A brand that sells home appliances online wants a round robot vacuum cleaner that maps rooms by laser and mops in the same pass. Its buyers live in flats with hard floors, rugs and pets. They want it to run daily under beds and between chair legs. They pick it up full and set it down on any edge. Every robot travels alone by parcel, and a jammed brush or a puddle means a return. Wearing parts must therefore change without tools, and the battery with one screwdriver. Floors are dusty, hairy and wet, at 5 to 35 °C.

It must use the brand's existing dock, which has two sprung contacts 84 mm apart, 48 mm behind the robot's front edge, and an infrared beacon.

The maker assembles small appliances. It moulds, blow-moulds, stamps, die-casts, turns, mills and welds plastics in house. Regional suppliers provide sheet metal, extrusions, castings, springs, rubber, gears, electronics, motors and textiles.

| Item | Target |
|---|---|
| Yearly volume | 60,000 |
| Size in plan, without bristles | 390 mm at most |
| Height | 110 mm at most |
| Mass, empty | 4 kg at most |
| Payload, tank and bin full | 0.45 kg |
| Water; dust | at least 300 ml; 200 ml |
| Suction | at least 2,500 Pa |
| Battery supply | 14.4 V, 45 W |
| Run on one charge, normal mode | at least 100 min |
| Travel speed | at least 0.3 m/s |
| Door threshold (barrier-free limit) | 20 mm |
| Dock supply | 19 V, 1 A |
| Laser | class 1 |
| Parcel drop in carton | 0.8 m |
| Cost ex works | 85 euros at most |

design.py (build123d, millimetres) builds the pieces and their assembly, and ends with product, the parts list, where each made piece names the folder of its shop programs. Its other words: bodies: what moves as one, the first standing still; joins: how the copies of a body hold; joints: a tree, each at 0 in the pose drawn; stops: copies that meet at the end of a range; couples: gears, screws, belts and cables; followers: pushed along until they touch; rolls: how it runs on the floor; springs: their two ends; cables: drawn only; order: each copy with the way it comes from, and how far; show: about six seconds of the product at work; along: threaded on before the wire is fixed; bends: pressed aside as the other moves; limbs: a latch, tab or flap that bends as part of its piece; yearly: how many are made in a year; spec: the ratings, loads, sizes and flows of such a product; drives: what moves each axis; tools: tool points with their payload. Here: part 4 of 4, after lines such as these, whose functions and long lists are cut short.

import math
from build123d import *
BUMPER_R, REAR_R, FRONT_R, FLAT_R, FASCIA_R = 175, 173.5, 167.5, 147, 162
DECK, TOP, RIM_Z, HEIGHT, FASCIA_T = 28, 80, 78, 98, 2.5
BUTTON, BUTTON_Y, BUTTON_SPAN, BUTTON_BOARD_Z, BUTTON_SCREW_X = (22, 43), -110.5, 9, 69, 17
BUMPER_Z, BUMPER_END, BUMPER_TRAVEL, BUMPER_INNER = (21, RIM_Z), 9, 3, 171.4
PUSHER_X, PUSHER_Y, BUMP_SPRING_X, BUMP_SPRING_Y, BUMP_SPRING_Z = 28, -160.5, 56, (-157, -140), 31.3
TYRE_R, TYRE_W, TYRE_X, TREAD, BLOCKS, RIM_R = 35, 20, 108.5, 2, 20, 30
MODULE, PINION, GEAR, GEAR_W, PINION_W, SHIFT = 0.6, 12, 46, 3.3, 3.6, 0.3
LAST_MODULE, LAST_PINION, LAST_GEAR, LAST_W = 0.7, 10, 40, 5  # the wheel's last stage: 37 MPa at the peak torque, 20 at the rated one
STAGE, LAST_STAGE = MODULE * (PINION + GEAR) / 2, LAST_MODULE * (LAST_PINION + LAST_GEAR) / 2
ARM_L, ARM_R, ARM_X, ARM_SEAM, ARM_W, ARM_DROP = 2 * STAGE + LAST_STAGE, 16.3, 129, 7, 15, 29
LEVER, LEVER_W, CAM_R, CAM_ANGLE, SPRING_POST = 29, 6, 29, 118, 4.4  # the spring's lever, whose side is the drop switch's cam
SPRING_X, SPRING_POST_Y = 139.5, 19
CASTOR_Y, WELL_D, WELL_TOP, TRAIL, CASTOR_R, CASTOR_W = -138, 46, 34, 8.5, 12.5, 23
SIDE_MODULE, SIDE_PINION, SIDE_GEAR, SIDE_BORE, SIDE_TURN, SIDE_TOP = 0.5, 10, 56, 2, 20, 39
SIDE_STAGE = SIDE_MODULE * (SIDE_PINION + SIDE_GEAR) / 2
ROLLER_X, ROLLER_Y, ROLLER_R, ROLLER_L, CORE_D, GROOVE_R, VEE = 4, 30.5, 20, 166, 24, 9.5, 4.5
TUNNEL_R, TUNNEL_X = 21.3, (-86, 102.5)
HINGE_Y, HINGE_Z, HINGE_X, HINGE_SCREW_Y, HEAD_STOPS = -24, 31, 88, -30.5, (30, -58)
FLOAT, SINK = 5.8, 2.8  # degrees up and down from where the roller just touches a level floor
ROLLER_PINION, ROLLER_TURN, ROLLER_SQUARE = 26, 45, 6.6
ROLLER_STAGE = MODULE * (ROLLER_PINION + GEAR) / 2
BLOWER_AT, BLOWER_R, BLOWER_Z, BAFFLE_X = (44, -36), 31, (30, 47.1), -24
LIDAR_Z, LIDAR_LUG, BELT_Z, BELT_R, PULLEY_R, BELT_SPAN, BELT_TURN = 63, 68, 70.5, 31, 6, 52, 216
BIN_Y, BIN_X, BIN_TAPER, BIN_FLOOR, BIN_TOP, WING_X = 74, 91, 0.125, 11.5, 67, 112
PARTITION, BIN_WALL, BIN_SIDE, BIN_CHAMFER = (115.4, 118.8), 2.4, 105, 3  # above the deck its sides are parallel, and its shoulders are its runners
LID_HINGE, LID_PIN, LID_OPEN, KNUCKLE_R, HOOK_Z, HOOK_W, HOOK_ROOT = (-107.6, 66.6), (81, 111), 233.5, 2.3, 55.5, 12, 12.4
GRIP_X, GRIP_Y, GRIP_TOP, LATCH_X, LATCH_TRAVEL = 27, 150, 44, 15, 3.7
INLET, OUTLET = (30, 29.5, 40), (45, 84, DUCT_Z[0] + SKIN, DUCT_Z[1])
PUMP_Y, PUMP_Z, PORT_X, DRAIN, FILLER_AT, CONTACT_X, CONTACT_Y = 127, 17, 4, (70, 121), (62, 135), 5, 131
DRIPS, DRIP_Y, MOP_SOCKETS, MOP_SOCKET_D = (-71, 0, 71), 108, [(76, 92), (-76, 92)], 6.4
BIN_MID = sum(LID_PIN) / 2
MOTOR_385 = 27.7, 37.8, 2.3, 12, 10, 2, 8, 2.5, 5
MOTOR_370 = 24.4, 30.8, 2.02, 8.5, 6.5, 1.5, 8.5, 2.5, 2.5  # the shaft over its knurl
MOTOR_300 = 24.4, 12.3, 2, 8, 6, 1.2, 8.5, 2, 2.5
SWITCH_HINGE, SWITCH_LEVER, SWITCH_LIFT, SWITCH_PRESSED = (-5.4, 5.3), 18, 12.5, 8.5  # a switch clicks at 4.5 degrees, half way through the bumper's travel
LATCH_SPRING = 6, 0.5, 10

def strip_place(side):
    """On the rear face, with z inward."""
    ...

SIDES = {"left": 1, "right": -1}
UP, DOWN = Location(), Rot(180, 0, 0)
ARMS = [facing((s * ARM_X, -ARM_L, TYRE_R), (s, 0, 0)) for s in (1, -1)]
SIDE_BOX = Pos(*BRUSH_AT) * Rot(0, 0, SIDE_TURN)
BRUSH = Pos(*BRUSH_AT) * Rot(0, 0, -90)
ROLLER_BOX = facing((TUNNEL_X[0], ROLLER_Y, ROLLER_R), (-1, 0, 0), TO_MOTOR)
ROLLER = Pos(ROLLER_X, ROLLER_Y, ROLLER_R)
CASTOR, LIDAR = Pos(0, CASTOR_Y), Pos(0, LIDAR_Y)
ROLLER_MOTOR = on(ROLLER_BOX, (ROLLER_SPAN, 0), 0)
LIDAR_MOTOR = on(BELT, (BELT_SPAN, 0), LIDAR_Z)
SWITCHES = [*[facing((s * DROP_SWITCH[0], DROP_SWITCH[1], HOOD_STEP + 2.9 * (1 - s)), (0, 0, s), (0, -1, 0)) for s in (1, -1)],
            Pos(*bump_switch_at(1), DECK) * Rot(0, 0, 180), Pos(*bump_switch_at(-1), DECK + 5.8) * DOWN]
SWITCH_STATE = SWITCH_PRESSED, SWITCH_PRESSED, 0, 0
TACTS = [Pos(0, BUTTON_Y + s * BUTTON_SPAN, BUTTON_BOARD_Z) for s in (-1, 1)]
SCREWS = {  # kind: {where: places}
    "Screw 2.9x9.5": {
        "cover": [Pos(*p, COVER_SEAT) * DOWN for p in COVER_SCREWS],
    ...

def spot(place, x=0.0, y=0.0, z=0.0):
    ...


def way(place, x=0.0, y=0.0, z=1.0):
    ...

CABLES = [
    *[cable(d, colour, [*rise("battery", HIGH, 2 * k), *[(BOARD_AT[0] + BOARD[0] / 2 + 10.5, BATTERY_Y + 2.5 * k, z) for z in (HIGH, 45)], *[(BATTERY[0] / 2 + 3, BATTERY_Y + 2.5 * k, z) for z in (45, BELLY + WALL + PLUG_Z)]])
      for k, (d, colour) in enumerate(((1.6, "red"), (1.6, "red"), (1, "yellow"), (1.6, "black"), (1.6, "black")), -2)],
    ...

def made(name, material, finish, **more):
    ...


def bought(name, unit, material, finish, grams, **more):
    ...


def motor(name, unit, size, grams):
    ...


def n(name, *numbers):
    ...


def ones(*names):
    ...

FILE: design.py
def screws(*wheres):
    """The copies that fasten these places."""
    return [f"{kind}-{k + 1}" for kind, groups in SCREWS.items() for k, where in enumerate(w for w, places in groups.items() for _ in places) if where in wheres]


def put(names, direction=None, travel=60, **more):
    return {"put": [names] if isinstance(names, str) else names} | ({"from": direction, "travel": travel} if direction else {}) | more


def drive_in(where):
    return put(screws(where), way(next(groups[where][0] for groups in SCREWS.values() if where in groups)), 25)


def hinge(name, parent, place, at=(0, 0, 0), axis=(0, 0, 1), **more):
    return {"name": name, "type": "hinge", "on": parent, "moves": name, "at": spot(place, *at), "axis": way(place, *axis), **more}


def slide(name, parent, at, axis, travel, **more):
    return {"name": name, "type": "slide", "on": parent, "moves": name, "at": at, "axis": axis, "range": [0, travel], **more}


def gears(follows, drive, ratio, *between):
    return {"follows": follows, "drive": drive, "ratio": -ratio, "between": list(between)}


ABOVE, BELOW, BEHIND, AHEAD, LEFT, RIGHT = [0, 0, 1], [0, 0, -1], [0, 1, 0], [0, -1, 0], [1, 0, 0], [-1, 0, 0]
BLACK, GREY, SMOKE, WHITE = "#1b1c1e plastic", "#363b3d plastic", "#3b3d48 plastic", "#e8e6df plastic"
POM = "acetal (POM)"
SWITCH_NAMES = "left drop switch", "right drop switch", "left bump switch", "right bump switch"
KEY_NAMES = "power key", "dock key"
ROCK, CATCH_BEND = 2.7, 5.5  # degrees that the button panel rocks, and that the lid's catch is bent out


def wheel_module(side, k):
    """Bodies, joints, couples, joins and steps of one wheel; k is 1 on the left and 2 on the right."""
    frame, out, inward = ARMS[k - 1], [SIDES[side], 0, 0], [-SIDES[side], 0, 0]
    case, lid, housing = f"{side.title()} arm case-1", f"Arm lid-{k}", f"{side.title()} wheel housing-1"
    can_, shaft, small, big, axle, wheel, tyre = (f"{name}-{k}" for name in ("Wheel motor", "Wheel motor shaft", "Motor pinion", "Wheel output gear", "Wheel axle", "Wheel", "Tyre"))
    clusters, (pins, bushes) = [f"Wheel cluster gear-{k}", f"Wheel second gear-{k}"], (n(name, 2 * k - 1, 2 * k) for name in ("Gear pin", "Bush"))
    arm, road, first, second, rotor = (f"{side} {name}" for name in ("arm", "wheel", "first gear", "second gear", "rotor"))
    forward = (0, 0, SIDES[side])
    return {
        "bodies": {arm: [case, lid, can_, *pins, *bushes, *screws(arm, side + " motor")], road: [wheel, tyre, axle, big], first: clusters[:1], second: clusters[1:], rotor: [shaft, small]},
        "joints": [hinge(arm, "frame", frame, axis=(0, 0, -SIDES[side]), range=[0, ARM_DROP], lifted=True, holds_by="load"), hinge(road, arm, frame, (ARM_L, 0, -10), forward),
                   hinge(second, arm, frame, (2 * STAGE, 0, 9), forward), hinge(first, arm, frame, (STAGE, 0, 5), forward), hinge(rotor, arm, frame, axis=forward)],
        "stops": [{"joint": arm, "at": at, "between": [case, housing]} for at in (0, ARM_DROP)],
        "couples": [gears(second, road, LAST_GEAR / LAST_PINION, clusters[1], big), gears(first, second, GEAR / PINION, *clusters), gears(rotor, first, GEAR / PINION, small, clusters[0])],
        "joins": [[a, b, "press"] for a, b in ((small, shaft), (big, axle), (wheel, axle), (tyre, wheel), *[(part, case) for part in pins + bushes], *[(pin, lid) for pin in pins])] + [[f"Microswitch-{k}", housing, "glue"]],
        "springs": [{"copy": f"Wheel spring-{k}", "from": [arm, [SIDES[side] * SPRING_X, SPRING_POST / 2 - ARM_L, TYRE_R + LEVER]], "to": ["frame", [SIDES[side] * SPRING_X, SPRING_POST_Y - SPRING_POST / 2, TYRE_R + LEVER]]}],
        "drives": [{"joint": road, "by": [can_, shaft], "rated": 0.32, "peak": 0.6, "speed": 800}],
        "order": [{"group": side + " tyre", "steps": [put(wheel), put(tyre, inward, 25)]}, {"group": side + " axle", "steps": [put(axle), put(big, inward, 35)]},
                  {"group": arm, "steps": [put(case), put(bushes[0], inward, 10), put([bushes[1], *pins], out, 20), put([can_, shaft], inward, 45), drive_in(side + " motor"), put(small, out, 15),
                                           put(clusters[0], out, 20), put(clusters[1], out, 20), put(f"@{side} axle", out, 40), put(f"@{side} tyre", inward, 30), put(lid, out, 20), drive_in(arm)]}],
    }


MODULES = [wheel_module(side, k + 1) for k, side in enumerate(SIDES)]


def of_wheels(key):
    return [item for module in MODULES for item in module[key]]


product = {
    "name": "LiDAR robot vacuum with mop",
    "yearly": 60000,
    "pieces": {k: v for piece in (
        made("Chassis", "ABS", BLACK), made("Bottom cover", "ABS", GREY), made("Top frame", "ABS", "#2a2b2d plastic"), made("Fascia", "PC", "#303133 plastic"),
        made("Rating label", "PET", "#242526 plastic"), made("Warranty seal", "PET", WHITE), made("Cliff window", "PC", "#0d0b0e plastic"),
        made("Charging pad", "brass C260", "nickel"), made("Rear strip", "brass C260", "nickel"),
        made("Button panel", "PC", BLACK), made("Button board", "FR4", "green"), made("Main board", "FR4", "green"), made("Battery pad", "foam", "black foam"),
        made("Bumper", "PC-ABS", BLACK), made("Bumper strip", "ABS", BLACK), made("Bumper window", "PC", "#0d0b0e plastic", flexible=True),
        *[made(name, "spring steel", "steel") for name in ("Bumper spring", "Wheel spring")], made("Latch spring", "stainless steel 304", "stainless steel"),
        *[made(name, "ABS", BLACK) for name in ("Left wheel housing", "Right wheel housing", "Left arm case", "Right arm case", "Arm lid", "Roller housing",
                                                "Roller core", "Roller drive plug", "Roller idle plug", "Lidar hood", "Turret cap", "Mop plate")],
        made("Roller guard", "ABS", "#1f2226 plastic"), *[made(name, "ABS", "#8d8f8c plastic") for name in ("Suction duct", "Duct lid", "Filter frame")],
        *[made(name, "PA6", BLACK) for name in ("Side gear case", "Side gear lid", "Roller gear case", "Roller gear lid")], made("Motor pinion", "PA6", WHITE), made("Side pinion", "brass C360", "brass"),
        *[made(name, POM, WHITE) for name in ("Wheel cluster gear", "Wheel second gear", "Wheel output gear", "Side cluster gear", "Side output gear", "Roller cluster gear", "Roller output gear", "Hinge clamp")],
        *[made(name, POM, BLACK) for name in ("Wheel", "Castor cup", "Roller cap", "Lidar pulley", "Latch")], made("Castor roller", POM, "#2a2b2b plastic"),
        made("Tyre", "TPU", "#2b2b2b rubber"), made("Side brush", "TPU", BLACK), made("Roller blade", "TPU", "#222324 rubber"), made("Bellows", "TPE", "black rubber"),
        *[made(name, "cold-heading steel C10C", "zinc steel") for name in ("Wheel axle", "Castor stem")], made("Guard wire", "stainless steel 304", "stainless steel"), made("Counterweight", "mild steel S235", "zinc steel"),
        made("Scraper lip", "rubber NBR", "black rubber"), made("Guard felt", "felt", "#77787a felt"),
        *[made(name, "foam", "black foam") for name in ("Blower gasket", "Exhaust foam", "Duct gasket", "Bin gasket", "Filter gasket", "Foam filter")],
        *[made(name, "PC", BLACK) for name in ("Lidar base", "Lidar rotor")], made("Turret disc", "PC", "#4a4b4d plastic"),
        *[made(name, "PC", SMOKE) for name in ("Container", "Tank top", "Bin lid", "Channel plate")], made("Heel", "ABS", GREY),
        made("Filler plug", "silicone", "grey rubber"), made("Inlet flap", "rubber NBR", "black rubber"), made("Hook tape", "fabric", "black fabric"),
        motor("Wheel motor", "RS-385 brushed motor, 12 V, 9500 rpm, D-cut shaft, with 8-pole Hall encoder", MOTOR_385, 80), motor("Roller motor", "RS-385 brushed motor, 12 V, 9500 rpm, D-cut shaft", MOTOR_385, 75),
        motor("Side brush motor", "RF-370 brushed motor, 12 V, 6000 rpm, knurled shaft", MOTOR_370, 50), motor("Lidar motor", "RF-300 brushed motor, 6 V, 5000 rpm, D-cut shaft", MOTOR_300, 22),
        *[bought(name, "brushless blower motor 14.4 V 26 W, 18000 rpm, 3000 Pa, with impeller, scroll and driver", "PBT", BLACK, grams) for name, grams in (("Blower", 135), ("Blower impeller", 25))],
        bought("Battery", "lithium-ion battery pack 4S1P 18650, 14.4 V 2600 mAh, with protection board and thermistor", "steel", "#2f62b5 plastic", 200),
        bought("Water pump", "micro diaphragm pump 5 V 0.5 W, ABS head with EPDM diaphragm and anti-siphon valves", "ABS", WHITE, 24), bought("HEPA filter", "pleated HEPA filter 134 x 33.6 x 8", "paper", "white", 9),
        bought("Vent membrane", "self-adhesive vent patch 8 mm, microporous membrane on a polyester backing, which passes air and holds water", "PET", WHITE, 0.02), bought("Antenna", "self-adhesive Wi-Fi antenna 26 x 9, with U.FL lead", "PET", BLACK, 0.15),
        bought("Scan head", "laser triangulation range module, class 1, with receiving coil and light gate", "PC", BLACK, 24), bought("Coil board", "inductive power and optical data module 5 V 1 W", "FR4", "green", 5),
        *[{name: {"bought": "BEARING 6804"}} for name in ("Lidar bearing outer", "Lidar bearing inner")],
        bought("Lidar belt", "round NBR drive belt 2 mm, endless, 220 long", "rubber NBR", "black rubber", 0.8),
        bought("Bush", "sintered bronze bush 5 x 9 x 5", "sintered bronze", "bronze", 1.5), bought("Side bush", "sintered bronze bush 8 x 11 x 4", "sintered bronze", "bronze", 1.2),
        bought("Lid pin", "half-length grooved pin ISO 8745, 2 x 30", "stainless steel 304", "stainless steel", 0.7),
        *[{name: {"bought": f"ISO2338 {size}"}} for name, size in (("Gear pin", "2x14"), ("Side gear pin", "2x12"))],
        bought("Castor ring", "O-ring 3.5 x 1, NBR, 70 Shore A", "rubber NBR", "black rubber", 0.015), bought("Castor pin", "centre-grooved pin ISO 8742, 3 x 32", "steel", "zinc steel", 1.8), bought("Roller pin", "half-length grooved pin ISO 8745, 5 x 14", "steel", "zinc steel", 2.1),  # the grooves that bite are not drawn
        bought("Microswitch", "limit switch 12.8 x 6.5 x 5.8 with 18 mm lever, 1 A, solder pins", "pbt", "black plastic", 0.5), bought("Microswitch lever", "limit switch 12.8 x 6.5 x 5.8 with 18 mm lever, 1 A, solder pins", "stainless steel 301", "stainless steel", 0.11),
        bought("Key switch", "tactile switch 6 x 6 x 5, surface mount, 1.6 N", "pa6", "black plastic", 0.25), bought("Key switch button", "tactile switch 6 x 6 x 5, surface mount, 1.6 N", "pom", "grey plastic", 0.03),
        bought("Cliff sensor", "infrared reflective sensor module 3.3 V", "FR4", "green", 0.25), bought("Dock receiver", "infrared receiver module 38 kHz 3.3 V", "PC", BLACK, 2), bought("Wall sensor", "time-of-flight distance sensor module 3.3 V", "PC", BLACK, 2),
        bought("Loudspeaker", "mylar-cone voice speaker 28 x 5, 8 ohm, 0.5 W", "zinc steel", "zinc steel", 5.5),
        bought("Pump contact", "contact rivet 6 x 3, knurled shank, nickel-plated", "brass", "nickel", 0.3), bought("Spring contacts", "spring-loaded connector, 2 pins, 1 A", "brass", BLACK, 1),
        bought("Brush tuft", "nylon bristle tuft 0.2 x 47", "PA6", "#c4c2bd plastic", 0.4, flexible=True), bought("Bristle row", "nylon strip brush 2 x 10 x 165", "PA6", "#151515 plastic", 2, flexible=True),
        bought("Mop cloth", "knitted microfibre mop pad 4.6 thick, ribbed, with bound edge", "fabric", "#939393 fabric", 30),
        *[{kind: {"bought": ("ISO7045 " if "M" in kind else "TAPPING ") + kind.split()[1], "finish": "zinc steel" if kind == "Screw 2.2x6.5" or "M" in kind else "blackened steel"}} for kind in SCREWS],
    ) for k, v in piece.items()},
    "bodies": {
        "frame": ["Chassis-1"], **MODULES[0]["bodies"], **MODULES[1]["bodies"],
        "bumper": ones("Bumper", "Bumper strip", "Bumper window") + screws("bumper"),
        "castor": ones("Castor cup", "Castor stem", "Castor ring"), "castor roller": ones("Castor roller", "Castor pin"),
        "side brush": ones("Side brush", "Side output gear") + n("Brush tuft", 1, 2, 3), "side gear": n("Side cluster gear"), "side rotor": ones("Side brush motor shaft", "Side pinion"),
        "head": ones("Roller housing", "Bellows", "Roller gear case", "Roller gear lid", "Roller motor", "Roller cap", "Roller guard", "Scraper lip") + ["Bush-5", "Gear pin-5"] + n("Guard wire", 1, 2) + n("Guard felt", 1, 2) + screws("roller case", "roller lid", "roller motor"),
        "roller": ones("Roller core", "Roller drive plug", "Roller idle plug", "Roller pin", "Roller output gear") + n("Roller blade", 1, 2) + n("Bristle row", 1, 2),
        "roller gear": n("Roller cluster gear"), "roller rotor": ["Roller motor shaft-1", "Motor pinion-3"], "impeller": n("Blower impeller"),
        "lidar": ones("Lidar rotor", "Lidar hood", "Scan head", "Lidar bearing inner") + screws("scan head"), "lidar pulley": ones("Lidar motor shaft", "Lidar pulley"),
        "container": ones("Container", "Tank top", "Filler plug", "Vent membrane", "Lid pin", "Inlet flap", "Water pump", "Channel plate", "Heel", "Mop plate", "Mop cloth", "Latch spring")
        + n("Pump contact", 1, 2) + n("Rear strip", 1, 2) + n("Hook tape", 1, 2, 3) + screws("heel", "channel plate"),
        "bin lid": ones("Bin lid", "Bin gasket", "Filter frame", "Filter gasket", "Foam filter", "HEPA filter"), "latch": n("Latch"), "button panel": n("Button panel"),
        **{name: n("Microswitch lever", k + 1) for k, name in enumerate(SWITCH_NAMES)}, **{name: n("Key switch button", k + 1) for k, name in enumerate(KEY_NAMES)},
    },
    "joins": [
        *of_wheels("joins"),
        *[[a + "-1", b + "-1", how] for how, pairs in {
            "glue": (("Rating label", "Bottom cover"), ("Warranty seal", "Chassis"), ("Fascia", "Top frame"), ("Bumper window", "Bumper"), ("Turret disc", "Turret cap"), ("Scraper lip", "Roller guard"),
                     ("Battery pad", "Chassis"), ("Duct gasket", "Suction duct"), ("Bin gasket", "Bin lid"), ("Coil board", "Lidar base"), ("Inlet flap", "Container"), ("Loudspeaker", "Chassis"), ("Exhaust foam", "Chassis"),
                     ("Dock receiver", "Chassis"), ("Wall sensor", "Chassis"), ("Water pump", "Container"), ("Spring contacts", "Top frame"), ("HEPA filter", "Filter frame"), ("Filter gasket", "Filter frame"),
                     ("Vent membrane", "Tank top"), ("Antenna", "Duct lid"), ("Lidar bearing outer", "Lidar base"), ("Lidar bearing inner", "Lidar rotor")),
            "weld": (("Duct lid", "Suction duct"), ("Tank top", "Container"), ("Channel plate", "Container"), ("Roller drive plug", "Roller core"), ("Roller idle plug", "Roller core")),  # by ultrasound
            "press": (("Castor ring", "Castor stem"), ("Castor pin", "Castor roller"), ("Side pinion", "Side brush motor shaft"), *[("Side gear pin", "Side gear " + half) for half in ("case", "lid")], ("Side bush", "Side gear case"), ("Lid pin", "Container"),
                      ("Bellows", "Roller housing"), ("Roller pin", "Roller idle plug"), ("Lidar pulley", "Lidar motor shaft"), ("Filler plug", "Tank top"), ("Foam filter", "Filter frame")),
            "snap": (("Roller guard", "Roller housing"), ("Mop plate", "Channel plate"), ("Castor cup", "Castor ring"), ("Side brush", "Side output gear"), ("Filter frame", "Bin lid"))}.items() for a, b in pairs],
        ["Motor pinion-3", "Roller motor shaft-1", "press"], *[["Gear pin-5", f"Roller gear {half}-1", "press"] for half in ("case", "lid")], ["Bush-5", "Roller cap-1", "press"],
        *[[copy, host + "-1", how] for name, numbers, host, how in (
            ("Cliff window", (1, 2, 3, 4), "Bottom cover", "glue"), ("Cliff sensor", (1, 2, 3, 4), "Chassis", "glue"), ("Charging pad", (1, 2), "Chassis", "glue"), ("Rear strip", (1, 2), "Container", "glue"), ("Microswitch", (3, 4), "Chassis", "glue"),
            ("Key switch", (1, 2), "Button board", "solder"), ("Brush tuft", (1, 2, 3), "Side brush", "overmould"), ("Roller blade", (1, 2), "Roller core", "glue"), ("Bristle row", (1, 2), "Roller core", "glue"),
            ("Guard wire", (1, 2), "Roller guard", "glue"), ("Guard felt", (1, 2), "Roller guard", "glue"), ("Blower gasket", (1, 2), "Blower", "glue"), ("Pump contact", (1, 2), "Tank top", "press"),
            ("Hook tape", (1, 2, 3), "Mop plate", "glue"), ("Hook tape", (1, 2, 3), "Mop cloth", "sew")) for copy in n(name, *numbers)],  # the tapes hook into the cloth, which peels off
    ],
    "joints": [
        *of_wheels("joints"),
        slide("bumper", "frame", [0, -BUMPER_R, DECK], BEHIND, BUMPER_TRAVEL),  # in its V-holes it also sways 3 to each side, and so trips one switch alone
        hinge("castor", "frame", CASTOR, (0, 0, WELL_TOP + 5)), hinge("castor roller", "castor", CASTOR, (0, TRAIL, CASTOR_R), LEFT),
        hinge("side brush", "frame", SIDE_BOX, (0, 0, 22)), hinge("side gear", "frame", SIDE_BOX, (SIDE_STAGE, 0, 33)), hinge("side rotor", "frame", SIDE_BOX, (2 * SIDE_STAGE, 0, SIDE_TOP)),
        hinge("head", "frame", UP, (0, HINGE_Y, HINGE_Z), LEFT, range=[-SINK, FLOAT], lifted=True, holds_by="load"),  # its own weight presses the roller onto the floor, until the skids ride 1.7 lower
        hinge("roller", "head", ROLLER_BOX), hinge("roller gear", "head", ROLLER_BOX, (ROLLER_STAGE, 0, 5)), hinge("roller rotor", "head", ROLLER_MOTOR),
        hinge("impeller", "frame", UP, (*BLOWER_AT, DECK)), hinge("lidar", "frame", LIDAR, (0, 0, BELT_Z)), hinge("lidar pulley", "frame", LIDAR_MOTOR),
        slide("container", "frame", [0, BIN_Y, DECK], BEHIND, 110, comes_out=True, after={"latch": LATCH_TRAVEL}), slide("latch", "container", [0, 166, BIN_TOP - 8], BELOW, LATCH_TRAVEL),
        hinge("bin lid", "container", UP, (LID_HINGE[0], BIN_MID, LID_HINGE[1]), AHEAD, range=[0, LID_OPEN], lifted=True, holds_by="hand", after={"latch": LATCH_TRAVEL, "container": 110, "lid catch": CATCH_BEND}),
        hinge("button panel", "frame", UP, (0, BUTTON_Y, BUTTON_BOARD_Z + 0.7), LEFT, range=[-ROCK, ROCK], holds_by="hand"),  # the two key switches bring it back to the middle
        *[hinge(name, "frame", place, (*SWITCH_HINGE, 2.9), BELOW, range=[-state, 10.5 - state]) for name, place, state in zip(SWITCH_NAMES, SWITCHES, SWITCH_STATE)],
        *[slide(name, "frame", spot(place, z=5), BELOW, 0.25) for name, place in zip(KEY_NAMES, TACTS)],
    ],
    "limbs": [{"name": "lid catch", "of": "Bin lid-1", "box": [[BIN_SIDE - 0.5, BIN_MID - HOOK_W, HOOK_Z - 4], [BIN_SIDE + 4, BIN_MID + HOOK_W, BIN_TOP - 0.1]], "at": [BIN_SIDE + 1.7, BIN_MID, BIN_TOP], "axis": AHEAD, "range": [0, CATCH_BEND]}],
    "stops": [*of_wheels("stops"), *[{"joint": joint, "at": at, "between": ones(a, b)} for joint, at, a, b in (
        ("bumper", 0, "Bumper strip", "Chassis"), ("bumper", BUMPER_TRAVEL, "Bumper strip", "Chassis"), ("head", -SINK, "Roller housing", "Chassis"), ("head", FLOAT, "Roller housing", "Top frame"),
        ("latch", 0, "Latch", "Tank top"), ("latch", LATCH_TRAVEL, "Latch", "Container"), ("container", 0, "Container", "Chassis"),
        ("bin lid", 0, "Bin lid", "Container"), ("bin lid", LID_OPEN, "Bin lid", "Mop plate"))]],
    "couples": [
        *of_wheels("couples"),
        gears("side gear", "side brush", SIDE_GEAR / SIDE_PINION, "Side cluster gear-1", "Side output gear-1"), gears("side rotor", "side gear", SIDE_GEAR / SIDE_PINION, "Side pinion-1", "Side cluster gear-1"),
        gears("roller gear", "roller", GEAR / ROLLER_PINION, "Roller cluster gear-1", "Roller output gear-1"), gears("roller rotor", "roller gear", GEAR / PINION, "Motor pinion-3", "Roller cluster gear-1"),
        {"follows": "lidar pulley", "drive": "lidar", "between": ones("Lidar pulley", "Lidar rotor"), "belt": "Lidar belt-1"},
    ],
    "followers": [*[{"joint": name, "between": [f"Microswitch lever-{k + 1}", cam + "-1"], "toward": -1} for k, (name, cam) in enumerate(zip(SWITCH_NAMES, ("Left arm case", "Right arm case", "Bumper", "Bumper")))],
                  *[{"joint": name, "between": [f"Key switch button-{k + 1}", "Button panel-1"], "toward": -1} for k, name in enumerate(KEY_NAMES)]],
    "bends": [ones("Bellows", "Container")],  # the lip is drawn as moulded, not folded back
    "springs": [*of_wheels("springs"), {"copy": "Latch spring-1", "from": ["container", [0, 166, GRIP_TOP + 2]], "to": ["latch", [0, 166, GRIP_TOP + 2 + LATCH_SPRING[2]]]},
                *[{"copy": f"Bumper spring-{k + 1}", "from": ["bumper", [s * BUMP_SPRING_X, BUMP_SPRING_Y[0], BUMP_SPRING_Z]], "to": ["frame", [s * BUMP_SPRING_X, BUMP_SPRING_Y[1], BUMP_SPRING_Z]]} for k, s in enumerate((1, -1))]],
    "drives": [*of_wheels("drives"),
               {"joint": "side brush", "by": ones("Side brush motor", "Side brush motor shaft"), "rated": 0.045, "peak": 0.2, "speed": 1080},
               {"joint": "roller", "by": ones("Roller motor", "Roller motor shaft"), "rated": 0.044, "peak": 0.12, "speed": 7200},
               {"joint": "lidar", "by": ones("Lidar motor", "Lidar motor shaft"), "rated": 0.0027, "peak": 0.012, "speed": 2000},
               {"joint": "impeller", "by": ones("Blower", "Blower impeller"), "rated": 0.01, "peak": 0.02, "speed": 108000}],
    "rolls": {"along": AHEAD, "wheels": [["left wheel", "Tyre-1"], ["right wheel", "Tyre-2"], ["castor roller", "Castor roller-1"]]},
    "tools": [{"on": "Container-1", "at": [0, 120, 40], "payload_kg": 0.45}],  # a full tank and bin
    # Rails: the pack gives 14.4 V, 3.1 A through a 6.3 A fuse and a shunt, by which the controller holds the drives to 5 A together; a SUD45P03 makes their rail, and an AO3401A the 5 V of LiDAR and pump;
    # the controller opens both on the power key or a dropped wheel. The logic hangs on a latch that the power key closes and the controller holds, and on the dock through a diode: switched off, it takes microamperes.
    # A TPS5430 gives 5 V, 1 A and an AP63203 3.3 V, 1 A; the dock gives 19 V, 1 A through the two pads and a 1.5 A fuse to a MAX1873, which charges at 0.6 A to 16.8 V without the controller.
    # An Omega2S+ Linux module reads the LiDAR, maps and plans, and has the Wi-Fi antenna on a coaxial lead; an STM32 runs the motors and sensors.
    # Wheel motors: a DRV8871 each, limited to 1.4 A, six wires with the Hall encoder's. Roller (2 A peak) and side brush (0.6 A): an AO3400A with shunt each, two wires.
    # Blower (1.8 A): its own driver; four wires for supply, PWM and speed. LiDAR motor and pump (5 V, 0.1 A): an AO3400A each, two wires; the pump's cross the spring contacts.
    # LiDAR: 5 V and a serial line to the coil board, which feeds the scan head without contact. Four cliff sensors: analogue inputs, four cores. Wall sensor: I2C, four cores.
    # Dock receiver: three cores. Bump and drop switches: an input each, two wires. Keys: four wires. Loudspeaker: PAM8302, two wires. There are no brakes.
    # The leads to the top frame are 200 longer than drawn, so that it can stand on edge beside the chassis. The battery's lead is plugged at the pack, from below. The bottom cover has no lead.
    "cables": CABLES,  # plugs and spare length are not drawn
    "order": [
        *of_wheels("order"),
        {"group": "side lid", "steps": [put("Side gear lid-1"), put(ones("Side brush motor", "Side brush motor shaft"), ABOVE, 20), drive_in("side motor"), put("Side pinion-1", BELOW, 15)]},
        {"group": "side box", "steps": [put("Side gear case-1"), put("Side bush-1", ABOVE, 20), put(ones("Side gear pin", "Side output gear"), ABOVE, 40), put("Side cluster gear-1", ABOVE, 20), put("@side lid", ABOVE, 20)]},
        {"group": "roller box", "steps": [put("Roller gear case-1"), put("Gear pin-5", RIGHT, 20), put(ones("Roller motor", "Roller motor shaft"), LEFT, 20), drive_in("roller motor"), put("Motor pinion-3", RIGHT, 15),
                                          put("Roller cluster gear-1", RIGHT, 20), put("Roller output gear-1", RIGHT, 25), put("Roller gear lid-1", RIGHT, 15), drive_in("roller lid")]},
        {"group": "head", "steps": [put("Roller housing-1"), put("@roller box", RIGHT, 60), drive_in("roller case")]},
        {"group": "roller cap", "steps": [put("Roller cap-1"), put("Bush-5", RIGHT, 10)]},
        {"group": "roller", "steps": [put("Roller core-1"), *[put(copy, way(ROLLER * Rot(90 * k, 0, 0)), 10) for k, copy in enumerate(("Roller blade-1", "Bristle row-1", "Roller blade-2", "Bristle row-2"))],
                                      put("Roller drive plug-1", RIGHT, 12), put("Roller idle plug-1", LEFT, 12), put("Roller pin-1", LEFT, 15), put("@roller cap", LEFT, 10)]},
        {"group": "guard", "steps": [put("Roller guard-1"), put(n("Guard wire", 1, 2) + n("Guard felt", 1, 2) + n("Scraper lip"), BELOW, 10)]},
        {"group": "side brush", "steps": [put("Side brush-1"), *[put(f"Brush tuft-{k + 1}", way(BRUSH * Rot(0, 0, 120 * k), 1, 0, 0), 10) for k in range(3)]]},
        {"group": "castor", "steps": [put("Castor cup-1"), put("Castor roller-1", BELOW, 30), put("Castor pin-1", LEFT, 35)]},
        {"group": "blower", "steps": [put(ones("Blower", "Blower impeller")), put("Blower gasket-1", BELOW, 20), put("Blower gasket-2", ABOVE, 10)]},
        {"group": "duct", "steps": [put("Suction duct-1"), put("Duct lid-1", ABOVE, 10), put("Duct gasket-1", BEHIND, 10)]},
        {"group": "scanner", "steps": [put("Lidar rotor-1"), put("Scan head-1", ABOVE, 20), put("Lidar hood-1", ABOVE, 25), drive_in("scan head")]},

        {"group": "lidar", "steps": [put("Lidar base-1"), put("Coil board-1", ABOVE, 15), put(ones("Lidar bearing outer", "Lidar bearing inner"), ABOVE, 15), put(ones("Lidar motor", "Lidar motor shaft"), BELOW, 15),
                                     drive_in("lidar motor"), put("Lidar pulley-1", ABOVE, 12), put("@scanner", ABOVE, 20), put("Lidar belt-1", in_place="wound"),  # stretched over both pulleys
                                     put("Turret cap-1", ABOVE, 35), drive_in("cap"), put("Turret disc-1", ABOVE, 5)]},
        {"group": "keys", "steps": [put("Button board-1"), *[put([f"Key switch-{k}", f"Key switch button-{k}"], ABOVE, 8) for k in (1, 2)]]},
        {"group": "top", "steps": [put("Top frame-1"), put("Fascia-1", ABOVE, 10), put(ones("Button panel", "Spring contacts"), BELOW, 15), put("@keys", BELOW, 15), drive_in("buttons"), put("@lidar", BELOW, 45), drive_in("lidar")]},
        {"group": "bumper", "steps": [put("Bumper-1"), put("Bumper window-1", AHEAD, 20), put(n("Bumper spring", 1, 2), BEHIND, 10)]},
        {"group": "cover", "steps": [put("Bottom cover-1"), put(n("Cliff window", 1, 2, 3, 4), ABOVE, 10), put("Rating label-1", BELOW, 10)]},
        {"group": "filter", "steps": [put("Filter frame-1"), put("HEPA filter-1", ABOVE, 35), put("Filter gasket-1", AHEAD, 5), put("Foam filter-1", BELOW, 8)]},
        {"group": "bin lid", "steps": [put("Bin lid-1"), put("Bin gasket-1", BELOW, 20), put("@filter", BELOW, 20)]},
        {"group": "tank top", "steps": [put("Tank top-1"), put(n("Pump contact", 1, 2), ABOVE, 10), put("Vent membrane-1", BELOW, 5)]},
        {"group": "mop", "steps": [put("Mop plate-1"), put(n("Hook tape", 1, 2, 3), BELOW, 5), put("Mop cloth-1", BELOW, 5)]},
        {"group": "container", "steps": [put("Container-1"), put("Channel plate-1", BELOW, 10), drive_in("channel plate"), put("Heel-1", BELOW, 15), drive_in("heel"), put(ones("Water pump", "Latch spring"), ABOVE, 60),
                                         put("Latch-1", ABOVE, 25), put("@tank top", ABOVE, 12), put("Filler plug-1", ABOVE, 10),
                                         *[put(f"Rear strip-{k + 1}", way(strip_place(s), z=-1), 6) for k, s in enumerate((1, -1))],
                                         put("Inlet flap-1", path=[[0, 5, 0], [-5, 0, 50]]), put("@bin lid", ABOVE, 30), put("Lid pin-1", AHEAD, 35)]},
        put("Chassis-1"), put(n("Cliff sensor", 1, 2, 3, 4) + n("Charging pad", 1, 2), BELOW, 15), put("Castor stem-1", ABOVE, 25), put("Castor ring-1", in_place="wound"),  # stretched over the stem's tip
        put("@head", path=[[0, 0, 5], [0, -2.3, 0], [0, 0, 75]]), put("Bellows-1", BEHIND, 110), put(n("Hinge clamp", 1, 2), ABOVE), drive_in("hinge"),
        *[step for side in SIDES for step in (put(f"@{side} arm", ABOVE, 85), put(f"{side.title()} wheel housing-1", ABOVE), drive_in(side + " housing"))],
        put(n("Wheel spring", 1, 2), ABOVE, 25), *[put([f"Microswitch-{k}", f"Microswitch lever-{k}"], ABOVE) for k in (1, 2, 3, 4)],
        put("@side box", ABOVE, 75), drive_in("side box"), put("@blower", ABOVE), put("Exhaust foam-1", ABOVE), put("@duct", ABOVE), drive_in("duct"),
        put("Counterweight-1", ABOVE), drive_in("weight"), put(ones("Dock receiver", "Wall sensor", "Loudspeaker", "Antenna", "Main board"), ABOVE), drive_in("board"), put("@container", BEHIND, 115), put("@top", ABOVE, 70), drive_in("frame"), put("Warranty seal-1", BELOW, 5),
        put("@bumper", AHEAD, 40), put("Bumper strip-1", BELOW, 25), drive_in("bumper"), put("Battery pad-1", BELOW), put("Battery-1", BELOW), put("@cover", BELOW, 30), drive_in("cover"),
        put("@castor", BELOW, 40), put("@roller", path=[[5.4, 0, 0], [0, 0, -50]]), put("@guard", BELOW, 30), put("@side brush", BELOW, 20), put("@mop", BELOW, 15),
    ],
    "show": [{"move": {"lidar": 720, "impeller": 1440}, "seconds": 1}, {"move": {"roll": 350, "lidar": 2160, "impeller": 4320, "roller": -2160, "side brush": 1080}, "seconds": 2.5, "steady": True},
             {"move": {"bumper": BUMPER_TRAVEL, "head": FLOAT / 2}, "seconds": 0.3}, {"move": {"bumper": 0, "head": 0, "roll": 200, "castor": 180, "lidar": 2880, "roller": -2880, "side brush": 1440}, "seconds": 1.2},
             {"move": {"latch": LATCH_TRAVEL}, "seconds": 0.3}, {"move": {"container": 80}, "seconds": 1}],
    "spec": {"size": [None, None, HEIGHT], "grams": 3400, "volts": 14.4, "watts": 45,
             "flows": [{"of": "air", "in": [0, ROLLER_Y + TUNNEL_R - 0.6, ROLLER_R], "out": [0, BIN_Y + 1, sum(INLET[1:]) / 2]},  # roller to bin
                       {"of": "air", "in": [sum(OUTLET[:2]) / 2, BIN_Y + 9, sum(OUTLET[2:]) / 2], "out": [3, BLOWER_AT[1] + 20, sum(BLOWER_Z) / 2]},  # filter to exhaust
                       {"of": "water", "in": [*DRAIN, PUMP_Z], "out": [PORT_X, PUMP_Y, BIN_FLOOR - 0.3]},  # tank to pump
                       {"of": "water", "in": [-PORT_X, PUMP_Y, BIN_FLOOR - 0.3], "out": [DRIPS[2], DRIP_Y, BIN_FLOOR - 2]}]},  # pump to cloth
}
